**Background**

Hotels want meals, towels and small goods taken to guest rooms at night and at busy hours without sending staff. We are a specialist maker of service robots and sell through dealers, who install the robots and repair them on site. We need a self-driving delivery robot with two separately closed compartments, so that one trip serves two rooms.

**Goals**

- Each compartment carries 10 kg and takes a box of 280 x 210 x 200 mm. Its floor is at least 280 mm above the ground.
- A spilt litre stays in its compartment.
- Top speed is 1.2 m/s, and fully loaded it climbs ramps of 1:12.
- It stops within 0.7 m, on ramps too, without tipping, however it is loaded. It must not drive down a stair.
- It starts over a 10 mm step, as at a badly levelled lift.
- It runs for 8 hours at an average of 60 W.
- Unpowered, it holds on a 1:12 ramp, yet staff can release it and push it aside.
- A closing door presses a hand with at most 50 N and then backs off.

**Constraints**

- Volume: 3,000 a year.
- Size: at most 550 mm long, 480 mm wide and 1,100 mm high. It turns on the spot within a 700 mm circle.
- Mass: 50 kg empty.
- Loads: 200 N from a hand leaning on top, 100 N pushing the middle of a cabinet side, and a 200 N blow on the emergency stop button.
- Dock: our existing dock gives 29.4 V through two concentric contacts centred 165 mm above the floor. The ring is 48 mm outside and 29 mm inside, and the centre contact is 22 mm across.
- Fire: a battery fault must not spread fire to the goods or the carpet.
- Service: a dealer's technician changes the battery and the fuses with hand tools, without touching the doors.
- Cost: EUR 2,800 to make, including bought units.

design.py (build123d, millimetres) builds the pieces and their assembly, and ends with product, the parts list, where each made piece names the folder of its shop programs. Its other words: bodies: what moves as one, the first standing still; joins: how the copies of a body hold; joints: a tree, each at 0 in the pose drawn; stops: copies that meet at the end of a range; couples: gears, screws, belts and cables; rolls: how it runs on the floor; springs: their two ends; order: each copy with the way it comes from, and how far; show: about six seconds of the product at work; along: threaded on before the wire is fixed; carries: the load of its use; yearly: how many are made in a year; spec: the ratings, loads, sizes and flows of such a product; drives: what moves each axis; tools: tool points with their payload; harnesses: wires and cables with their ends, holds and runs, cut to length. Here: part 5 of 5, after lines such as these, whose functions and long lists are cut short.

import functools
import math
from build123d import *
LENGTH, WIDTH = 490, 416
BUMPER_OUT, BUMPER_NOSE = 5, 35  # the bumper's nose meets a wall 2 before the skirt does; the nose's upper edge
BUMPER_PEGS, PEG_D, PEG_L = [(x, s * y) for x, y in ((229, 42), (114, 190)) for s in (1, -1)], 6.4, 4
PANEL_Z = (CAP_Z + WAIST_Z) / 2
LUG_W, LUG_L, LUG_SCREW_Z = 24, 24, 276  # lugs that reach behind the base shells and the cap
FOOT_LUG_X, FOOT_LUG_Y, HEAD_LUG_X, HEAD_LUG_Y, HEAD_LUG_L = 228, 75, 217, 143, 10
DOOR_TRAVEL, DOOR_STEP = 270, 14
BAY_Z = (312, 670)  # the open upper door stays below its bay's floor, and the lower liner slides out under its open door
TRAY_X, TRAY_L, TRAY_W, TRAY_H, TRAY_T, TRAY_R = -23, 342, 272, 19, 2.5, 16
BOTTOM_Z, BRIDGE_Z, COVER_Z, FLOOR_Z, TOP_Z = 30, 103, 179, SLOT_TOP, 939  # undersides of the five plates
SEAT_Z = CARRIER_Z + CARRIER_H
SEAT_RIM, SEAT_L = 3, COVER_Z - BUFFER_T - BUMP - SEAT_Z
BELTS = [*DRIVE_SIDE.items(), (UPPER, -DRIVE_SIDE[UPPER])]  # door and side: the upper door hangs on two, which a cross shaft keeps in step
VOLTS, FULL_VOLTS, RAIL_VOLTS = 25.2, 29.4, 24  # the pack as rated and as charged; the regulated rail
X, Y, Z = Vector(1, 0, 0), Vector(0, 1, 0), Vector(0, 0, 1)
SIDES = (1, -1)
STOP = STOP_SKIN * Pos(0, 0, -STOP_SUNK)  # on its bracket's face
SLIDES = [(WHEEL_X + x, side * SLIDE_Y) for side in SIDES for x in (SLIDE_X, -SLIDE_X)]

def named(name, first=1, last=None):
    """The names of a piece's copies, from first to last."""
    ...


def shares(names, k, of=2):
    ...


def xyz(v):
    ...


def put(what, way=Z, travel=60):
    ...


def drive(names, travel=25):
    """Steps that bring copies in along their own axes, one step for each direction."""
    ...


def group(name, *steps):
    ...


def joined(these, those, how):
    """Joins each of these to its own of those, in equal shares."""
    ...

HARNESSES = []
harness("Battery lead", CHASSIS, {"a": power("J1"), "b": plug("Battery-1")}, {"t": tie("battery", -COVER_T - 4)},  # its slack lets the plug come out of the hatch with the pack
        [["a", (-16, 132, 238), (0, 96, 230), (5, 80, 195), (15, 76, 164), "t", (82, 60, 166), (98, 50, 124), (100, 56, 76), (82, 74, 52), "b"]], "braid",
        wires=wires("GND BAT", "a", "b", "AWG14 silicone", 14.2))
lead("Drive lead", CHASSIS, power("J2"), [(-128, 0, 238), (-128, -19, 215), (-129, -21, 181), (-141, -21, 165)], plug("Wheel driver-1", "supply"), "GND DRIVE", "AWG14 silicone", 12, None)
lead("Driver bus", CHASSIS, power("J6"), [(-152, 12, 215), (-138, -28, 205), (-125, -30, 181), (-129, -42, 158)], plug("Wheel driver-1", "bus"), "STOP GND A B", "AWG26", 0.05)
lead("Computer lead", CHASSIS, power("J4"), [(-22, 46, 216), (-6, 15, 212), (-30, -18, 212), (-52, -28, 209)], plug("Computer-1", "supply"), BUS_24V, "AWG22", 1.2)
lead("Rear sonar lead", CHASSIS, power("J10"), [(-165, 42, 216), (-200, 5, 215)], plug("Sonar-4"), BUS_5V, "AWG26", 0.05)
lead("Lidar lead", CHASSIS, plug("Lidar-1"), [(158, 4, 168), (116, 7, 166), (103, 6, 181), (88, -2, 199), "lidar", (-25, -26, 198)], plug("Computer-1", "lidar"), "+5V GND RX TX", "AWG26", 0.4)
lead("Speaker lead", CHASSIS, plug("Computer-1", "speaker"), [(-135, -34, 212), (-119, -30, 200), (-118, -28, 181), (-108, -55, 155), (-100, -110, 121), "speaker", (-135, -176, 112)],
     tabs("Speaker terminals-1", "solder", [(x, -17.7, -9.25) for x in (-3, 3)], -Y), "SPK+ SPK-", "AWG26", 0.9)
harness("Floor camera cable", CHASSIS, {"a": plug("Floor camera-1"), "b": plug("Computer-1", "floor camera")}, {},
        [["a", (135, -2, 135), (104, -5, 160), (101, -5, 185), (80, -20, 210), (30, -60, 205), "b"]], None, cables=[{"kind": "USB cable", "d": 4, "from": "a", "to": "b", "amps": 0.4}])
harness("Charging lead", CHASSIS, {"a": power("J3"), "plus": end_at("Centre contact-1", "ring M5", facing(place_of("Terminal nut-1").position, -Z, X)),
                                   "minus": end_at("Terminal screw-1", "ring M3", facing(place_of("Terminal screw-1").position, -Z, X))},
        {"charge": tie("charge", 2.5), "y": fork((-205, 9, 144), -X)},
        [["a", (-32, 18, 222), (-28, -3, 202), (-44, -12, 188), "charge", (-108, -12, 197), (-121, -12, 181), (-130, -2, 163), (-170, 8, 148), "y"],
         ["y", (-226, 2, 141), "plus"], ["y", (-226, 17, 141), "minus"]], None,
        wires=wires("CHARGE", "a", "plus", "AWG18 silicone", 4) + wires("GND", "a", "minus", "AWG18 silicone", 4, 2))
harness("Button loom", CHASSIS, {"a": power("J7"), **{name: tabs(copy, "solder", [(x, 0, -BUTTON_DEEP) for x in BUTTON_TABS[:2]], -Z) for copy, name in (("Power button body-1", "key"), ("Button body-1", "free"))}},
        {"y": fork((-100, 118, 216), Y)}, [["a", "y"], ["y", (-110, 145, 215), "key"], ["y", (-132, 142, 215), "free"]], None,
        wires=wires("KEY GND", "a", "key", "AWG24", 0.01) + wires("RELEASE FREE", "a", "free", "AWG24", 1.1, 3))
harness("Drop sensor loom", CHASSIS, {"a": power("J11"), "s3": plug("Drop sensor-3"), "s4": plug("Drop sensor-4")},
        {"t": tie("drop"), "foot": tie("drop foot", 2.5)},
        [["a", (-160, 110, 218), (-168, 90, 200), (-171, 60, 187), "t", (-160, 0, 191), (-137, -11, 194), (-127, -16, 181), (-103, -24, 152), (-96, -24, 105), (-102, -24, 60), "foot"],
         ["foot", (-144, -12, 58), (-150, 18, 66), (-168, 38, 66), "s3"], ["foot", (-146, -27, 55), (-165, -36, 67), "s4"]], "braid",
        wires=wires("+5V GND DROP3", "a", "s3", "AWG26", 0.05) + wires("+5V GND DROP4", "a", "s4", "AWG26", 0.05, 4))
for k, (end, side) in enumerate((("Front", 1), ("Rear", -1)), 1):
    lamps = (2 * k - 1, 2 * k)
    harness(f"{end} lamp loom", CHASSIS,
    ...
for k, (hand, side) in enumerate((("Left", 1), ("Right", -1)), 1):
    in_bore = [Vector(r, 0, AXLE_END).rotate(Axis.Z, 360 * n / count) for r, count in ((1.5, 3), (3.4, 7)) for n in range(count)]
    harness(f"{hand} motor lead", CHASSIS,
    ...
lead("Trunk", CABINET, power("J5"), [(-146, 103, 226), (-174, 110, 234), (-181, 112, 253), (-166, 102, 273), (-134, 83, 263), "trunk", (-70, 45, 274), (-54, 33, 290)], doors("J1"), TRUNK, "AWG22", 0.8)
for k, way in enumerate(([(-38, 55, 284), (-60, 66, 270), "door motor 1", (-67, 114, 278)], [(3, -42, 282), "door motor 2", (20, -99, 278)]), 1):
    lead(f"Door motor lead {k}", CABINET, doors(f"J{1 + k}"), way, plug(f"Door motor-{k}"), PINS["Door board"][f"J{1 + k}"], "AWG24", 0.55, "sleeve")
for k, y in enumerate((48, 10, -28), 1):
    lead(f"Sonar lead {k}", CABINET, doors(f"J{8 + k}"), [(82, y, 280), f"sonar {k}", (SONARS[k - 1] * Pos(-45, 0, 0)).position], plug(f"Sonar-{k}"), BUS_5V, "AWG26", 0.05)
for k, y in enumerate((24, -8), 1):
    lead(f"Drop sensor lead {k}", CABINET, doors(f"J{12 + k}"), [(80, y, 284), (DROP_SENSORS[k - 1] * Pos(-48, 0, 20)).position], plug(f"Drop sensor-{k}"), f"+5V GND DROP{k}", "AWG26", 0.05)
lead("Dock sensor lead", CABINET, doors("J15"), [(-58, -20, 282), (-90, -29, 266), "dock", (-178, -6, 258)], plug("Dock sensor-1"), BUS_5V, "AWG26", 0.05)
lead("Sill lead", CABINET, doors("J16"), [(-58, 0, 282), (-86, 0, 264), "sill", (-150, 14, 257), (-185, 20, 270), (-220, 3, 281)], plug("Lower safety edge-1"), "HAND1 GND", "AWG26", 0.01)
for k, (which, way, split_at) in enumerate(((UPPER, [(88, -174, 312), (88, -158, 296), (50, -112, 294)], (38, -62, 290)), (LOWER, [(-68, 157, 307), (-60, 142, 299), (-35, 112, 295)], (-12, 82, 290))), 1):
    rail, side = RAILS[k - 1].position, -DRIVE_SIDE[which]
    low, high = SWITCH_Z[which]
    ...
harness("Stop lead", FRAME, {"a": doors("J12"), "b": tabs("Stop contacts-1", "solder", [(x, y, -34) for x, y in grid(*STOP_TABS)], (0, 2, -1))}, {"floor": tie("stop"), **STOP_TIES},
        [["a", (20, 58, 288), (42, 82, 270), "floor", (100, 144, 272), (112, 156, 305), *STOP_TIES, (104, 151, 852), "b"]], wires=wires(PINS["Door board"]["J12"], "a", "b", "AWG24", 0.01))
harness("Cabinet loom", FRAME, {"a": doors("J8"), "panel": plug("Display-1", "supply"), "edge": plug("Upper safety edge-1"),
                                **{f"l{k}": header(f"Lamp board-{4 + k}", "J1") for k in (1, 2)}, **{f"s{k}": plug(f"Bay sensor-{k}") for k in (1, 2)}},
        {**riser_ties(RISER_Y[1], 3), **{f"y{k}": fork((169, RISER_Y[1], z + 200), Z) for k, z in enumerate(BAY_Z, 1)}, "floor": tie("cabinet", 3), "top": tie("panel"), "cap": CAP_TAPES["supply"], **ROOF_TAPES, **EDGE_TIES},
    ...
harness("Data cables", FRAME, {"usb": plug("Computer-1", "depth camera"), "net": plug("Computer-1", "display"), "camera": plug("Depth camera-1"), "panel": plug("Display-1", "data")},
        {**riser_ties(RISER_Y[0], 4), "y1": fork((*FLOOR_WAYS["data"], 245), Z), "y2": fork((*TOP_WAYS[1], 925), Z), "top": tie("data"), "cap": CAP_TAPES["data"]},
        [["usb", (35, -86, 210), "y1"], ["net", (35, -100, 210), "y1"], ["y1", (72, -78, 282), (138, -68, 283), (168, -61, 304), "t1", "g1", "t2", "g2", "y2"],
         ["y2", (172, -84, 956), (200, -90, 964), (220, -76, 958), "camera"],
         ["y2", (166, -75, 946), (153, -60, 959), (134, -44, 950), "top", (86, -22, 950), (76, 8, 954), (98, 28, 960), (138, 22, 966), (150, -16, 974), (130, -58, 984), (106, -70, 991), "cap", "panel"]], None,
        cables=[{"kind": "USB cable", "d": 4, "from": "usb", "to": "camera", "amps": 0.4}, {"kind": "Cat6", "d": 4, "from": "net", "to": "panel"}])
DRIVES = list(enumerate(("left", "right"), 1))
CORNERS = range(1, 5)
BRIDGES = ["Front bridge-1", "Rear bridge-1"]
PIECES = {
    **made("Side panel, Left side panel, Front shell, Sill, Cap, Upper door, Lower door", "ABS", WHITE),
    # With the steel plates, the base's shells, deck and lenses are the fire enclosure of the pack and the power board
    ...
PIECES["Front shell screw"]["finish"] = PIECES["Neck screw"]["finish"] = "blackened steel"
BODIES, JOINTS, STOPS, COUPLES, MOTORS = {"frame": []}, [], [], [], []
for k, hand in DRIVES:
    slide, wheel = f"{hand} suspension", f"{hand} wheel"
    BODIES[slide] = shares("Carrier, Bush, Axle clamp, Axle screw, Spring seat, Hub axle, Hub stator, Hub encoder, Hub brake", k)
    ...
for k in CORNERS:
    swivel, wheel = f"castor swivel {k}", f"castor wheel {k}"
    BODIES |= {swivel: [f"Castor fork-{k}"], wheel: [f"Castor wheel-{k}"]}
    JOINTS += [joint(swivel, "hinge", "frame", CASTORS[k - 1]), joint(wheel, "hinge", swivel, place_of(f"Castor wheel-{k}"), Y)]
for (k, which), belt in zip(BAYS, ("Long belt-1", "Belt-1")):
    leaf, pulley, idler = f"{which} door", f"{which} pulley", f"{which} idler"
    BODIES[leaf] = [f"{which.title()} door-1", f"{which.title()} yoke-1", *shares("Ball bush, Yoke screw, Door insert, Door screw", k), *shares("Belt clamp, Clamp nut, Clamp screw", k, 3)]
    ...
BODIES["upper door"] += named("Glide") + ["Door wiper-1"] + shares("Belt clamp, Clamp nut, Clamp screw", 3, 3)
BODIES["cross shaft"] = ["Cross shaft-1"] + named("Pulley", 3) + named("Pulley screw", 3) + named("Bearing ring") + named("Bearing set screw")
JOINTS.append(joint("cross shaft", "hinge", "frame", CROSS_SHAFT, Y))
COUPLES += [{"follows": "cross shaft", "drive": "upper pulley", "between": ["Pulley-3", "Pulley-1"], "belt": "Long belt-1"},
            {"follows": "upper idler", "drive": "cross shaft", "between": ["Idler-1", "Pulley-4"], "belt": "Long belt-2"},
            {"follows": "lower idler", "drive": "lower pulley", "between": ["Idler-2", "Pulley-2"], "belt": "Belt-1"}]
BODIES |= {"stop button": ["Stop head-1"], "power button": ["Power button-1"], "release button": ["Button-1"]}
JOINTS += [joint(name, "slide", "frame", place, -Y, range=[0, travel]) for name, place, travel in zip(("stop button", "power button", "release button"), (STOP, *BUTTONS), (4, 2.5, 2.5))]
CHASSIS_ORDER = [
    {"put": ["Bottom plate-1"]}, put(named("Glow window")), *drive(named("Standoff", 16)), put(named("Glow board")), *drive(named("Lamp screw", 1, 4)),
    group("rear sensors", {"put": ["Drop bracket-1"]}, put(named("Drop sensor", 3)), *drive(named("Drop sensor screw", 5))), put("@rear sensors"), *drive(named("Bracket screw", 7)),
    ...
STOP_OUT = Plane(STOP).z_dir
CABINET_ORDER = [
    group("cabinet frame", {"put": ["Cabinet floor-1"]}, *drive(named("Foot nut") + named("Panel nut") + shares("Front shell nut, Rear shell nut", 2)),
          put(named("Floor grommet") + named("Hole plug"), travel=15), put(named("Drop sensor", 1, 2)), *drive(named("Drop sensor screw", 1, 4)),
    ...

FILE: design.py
SKIN_ORDER = [
    group("cap", {"put": ["Cap-1"]}, *drive(named("Cap insert")), *drive(["Display-1"], 40)), put("@cap"),
    *[{"put": named("Cap screw")[k::2], "path": [[0, 0, -13], [0, -side * 60, 0]]} for k, side in enumerate(SIDES)],
    {"put": ["Front shell-1"], "path": [[0, 0, -HEAD_LUG_L], [120, 0, 0]]},
    *[{"put": [panel], "path": [[0, 0, -LUG_L], [0, side * 60, 0]]} for panel, side in zip(("Left side panel-1", "Side panel-1"), SIDES)],
    group("sill", {"put": ["Sill-1"]}, put(["Sill seal-1", "Lower safety edge-1"])), put("Stop dish-1", STOP_OUT), put("@sill", -X, 100), *drive(named("Dish screw") + named("Panel screw")),
    *[step for k, (end, way) in enumerate((("front", X), ("rear", -X)), 1) for step in (
        put(f"Strip switch-{k}", way, 260), {"put": [f"Bumper-{k}"], "path": [[0, 0, PEG_L + 1], xyz(260 * way)]},
        group(f"{end} shell", {"put": [f"{end.title()} base shell-1"]}, put(shares("Left lens, Right lens", k), way, 90)), put(f"@{end} shell", way, 280))],
    *drive(named("Front shell screw") + named("Rear shell screw")),
]
BATTERY_ORDER = [  # from underneath and last, as it is changed
    group("pack", {"put": ["Battery tray-1"]}, put("Battery-1"), put("Battery pad-1"), put("Battery strap-1", travel=160), put("Left battery side-1", Y), put("Battery side-1", -Y),
          *drive(named("Strap screw") + named("Strap nut"))),
    put("@pack", -Z, 140), *drive(named("Hatch screw")),
]

product = {
    "name": "Hotel delivery robot",
    "yearly": 3000,
    "pieces": PIECES,
    "bodies": BODIES,
    "joins": [
        *joined(named("Bush"), named("Carrier"), "press"), *joined(named("Buffer"), named("Slide rod") * 2, "press"), *joined(named("Glide"), ["Upper yoke-1"], "press"),
        *joined(named("Door buffer"), [f"Door rod-{k}" for k in (1, 1, 4, 4, 3)], "press"),
        # Clinch nuts are swaged into their sheets, and knurled inserts are melted into their bosses
        *joined(named("Castor nut"), BRIDGES, "press"), *joined(named("Prong nut"), BRIDGES, "press"), *joined(named("Shelf nut"), named("Shelf"), "press"),
        *joined(named("Front shell nut") + named("Rear shell nut"), ["Cover plate-1", "Cabinet floor-1"] * 2, "press"),
        *joined(named("Foot nut") + named("Panel nut") + named("Hole plug"), ["Cabinet floor-1"], "press"),
        *joined(named("Clamp nut"), [f"{which.title()} yoke-1" for which, _ in BELTS], "press"),
        *joined(named("Door insert"), ["Upper door-1", "Lower door-1"], "press"), *joined(named("Cap insert"), ["Cap-1"], "press"),
        # Display, diffusers, wiper, seal, safety edges, strip switches and battery pad are held by adhesive tape
        ["Display-1", "Cap-1", "glue"], *joined(named("Diffuser"), named("Liner"), "glue"), *joined(named("Bay lip"), named("Liner"), "glue"),
        *joined(["Sill seal-1", "Lower safety edge-1"], ["Sill-1"], "glue"), ["Upper safety edge-1", "Top plate-1", "glue"], ["Door wiper-1", "Upper door-1", "glue"],
        *joined(named("Left lens") + named("Right lens"), ["Front base shell-1", "Rear base shell-1"] * 2, "glue"),
        *joined(named("Bumper") + named("Strip switch"), ["Bottom plate-1"], "glue"), ["Battery pad-1", "Battery-1", "glue"], *joined(named("Spill tray"), named("Liner"), "rests"),
        *joined(named("Cover grommet"), ["Cover plate-1"], "snap"), *joined(named("Floor grommet"), ["Cabinet floor-1"], "snap"), *joined(named("Top grommet"), ["Top plate-1"], "snap"),
    ],
    "joints": JOINTS,
    "stops": STOPS,
    "couples": COUPLES,
    "drives": MOTORS,
    "springs": [{"copy": f"Spring-{k}", "from": ["left suspension" if y > 0 else "right suspension", [x, y, SEAT_Z + SEAT_RIM]], "to": ["frame", [x, y, COVER_Z]]}
                for k, (x, y) in enumerate(SLIDES, 1)],
    # It steers by the difference of its two wheels, and turns on the spot; only the straight run is listed
    "rolls": {"along": [1, 0, 0], "wheels": [[f"{hand} wheel", f"Tyre-{k}"] for k, hand in DRIVES] + [[f"castor wheel {k}", f"Castor wheel-{k}"] for k in CORNERS]},
    "tools": [{"on": f"Liner-{k}", "at": [TRAY_X, 0, z + TRAY_T], "payload_kg": 10} for k, z in enumerate(BAY_Z, 1)],
    "carries": [{"on": [copy], "newtons": 100} for copy in named("Liner")],
    "harnesses": HARNESSES,
    "order": CHASSIS_ORDER + CABINET_ORDER + SKIN_ORDER + BATTERY_ORDER,
    "show": [{"light": True, "seconds": 0.3}, {"move": {"roll": 500}, "seconds": 1.6},
             {"move": {"upper door": -DOOR_TRAVEL}, "seconds": 1.2}, {"move": {"upper door": 0}, "seconds": 1},
             {"move": {"lower door": DOOR_TRAVEL}, "seconds": 1.2}, {"move": {"lower door": 0}, "seconds": 1}, {"move": {"roll": 0}, "seconds": 1.4}],
    "spec": {"size": [LENGTH + 2 * BUMPER_OUT, WIDTH + 2 * BUMPER_OUT, 1000], "grams": 50000, "volts": VOLTS, "watts": 60, "run_hours": 8,
             "loads": [{"on": "Cap-1", "newtons": 200, "way": [0, 0, -1], "at": [60, 0, 1000]},  # a leaning hand, a push, a blow on the stop button
                       {"on": "Left side panel-1", "newtons": 100, "way": [0, -1, 0], "at": [0, WIDTH / 2, PANEL_Z]},
                       {"on": "Stop bracket-1", "newtons": 200, "way": [0, -1, 0], "at": xyz(STOP.position)}]},
}
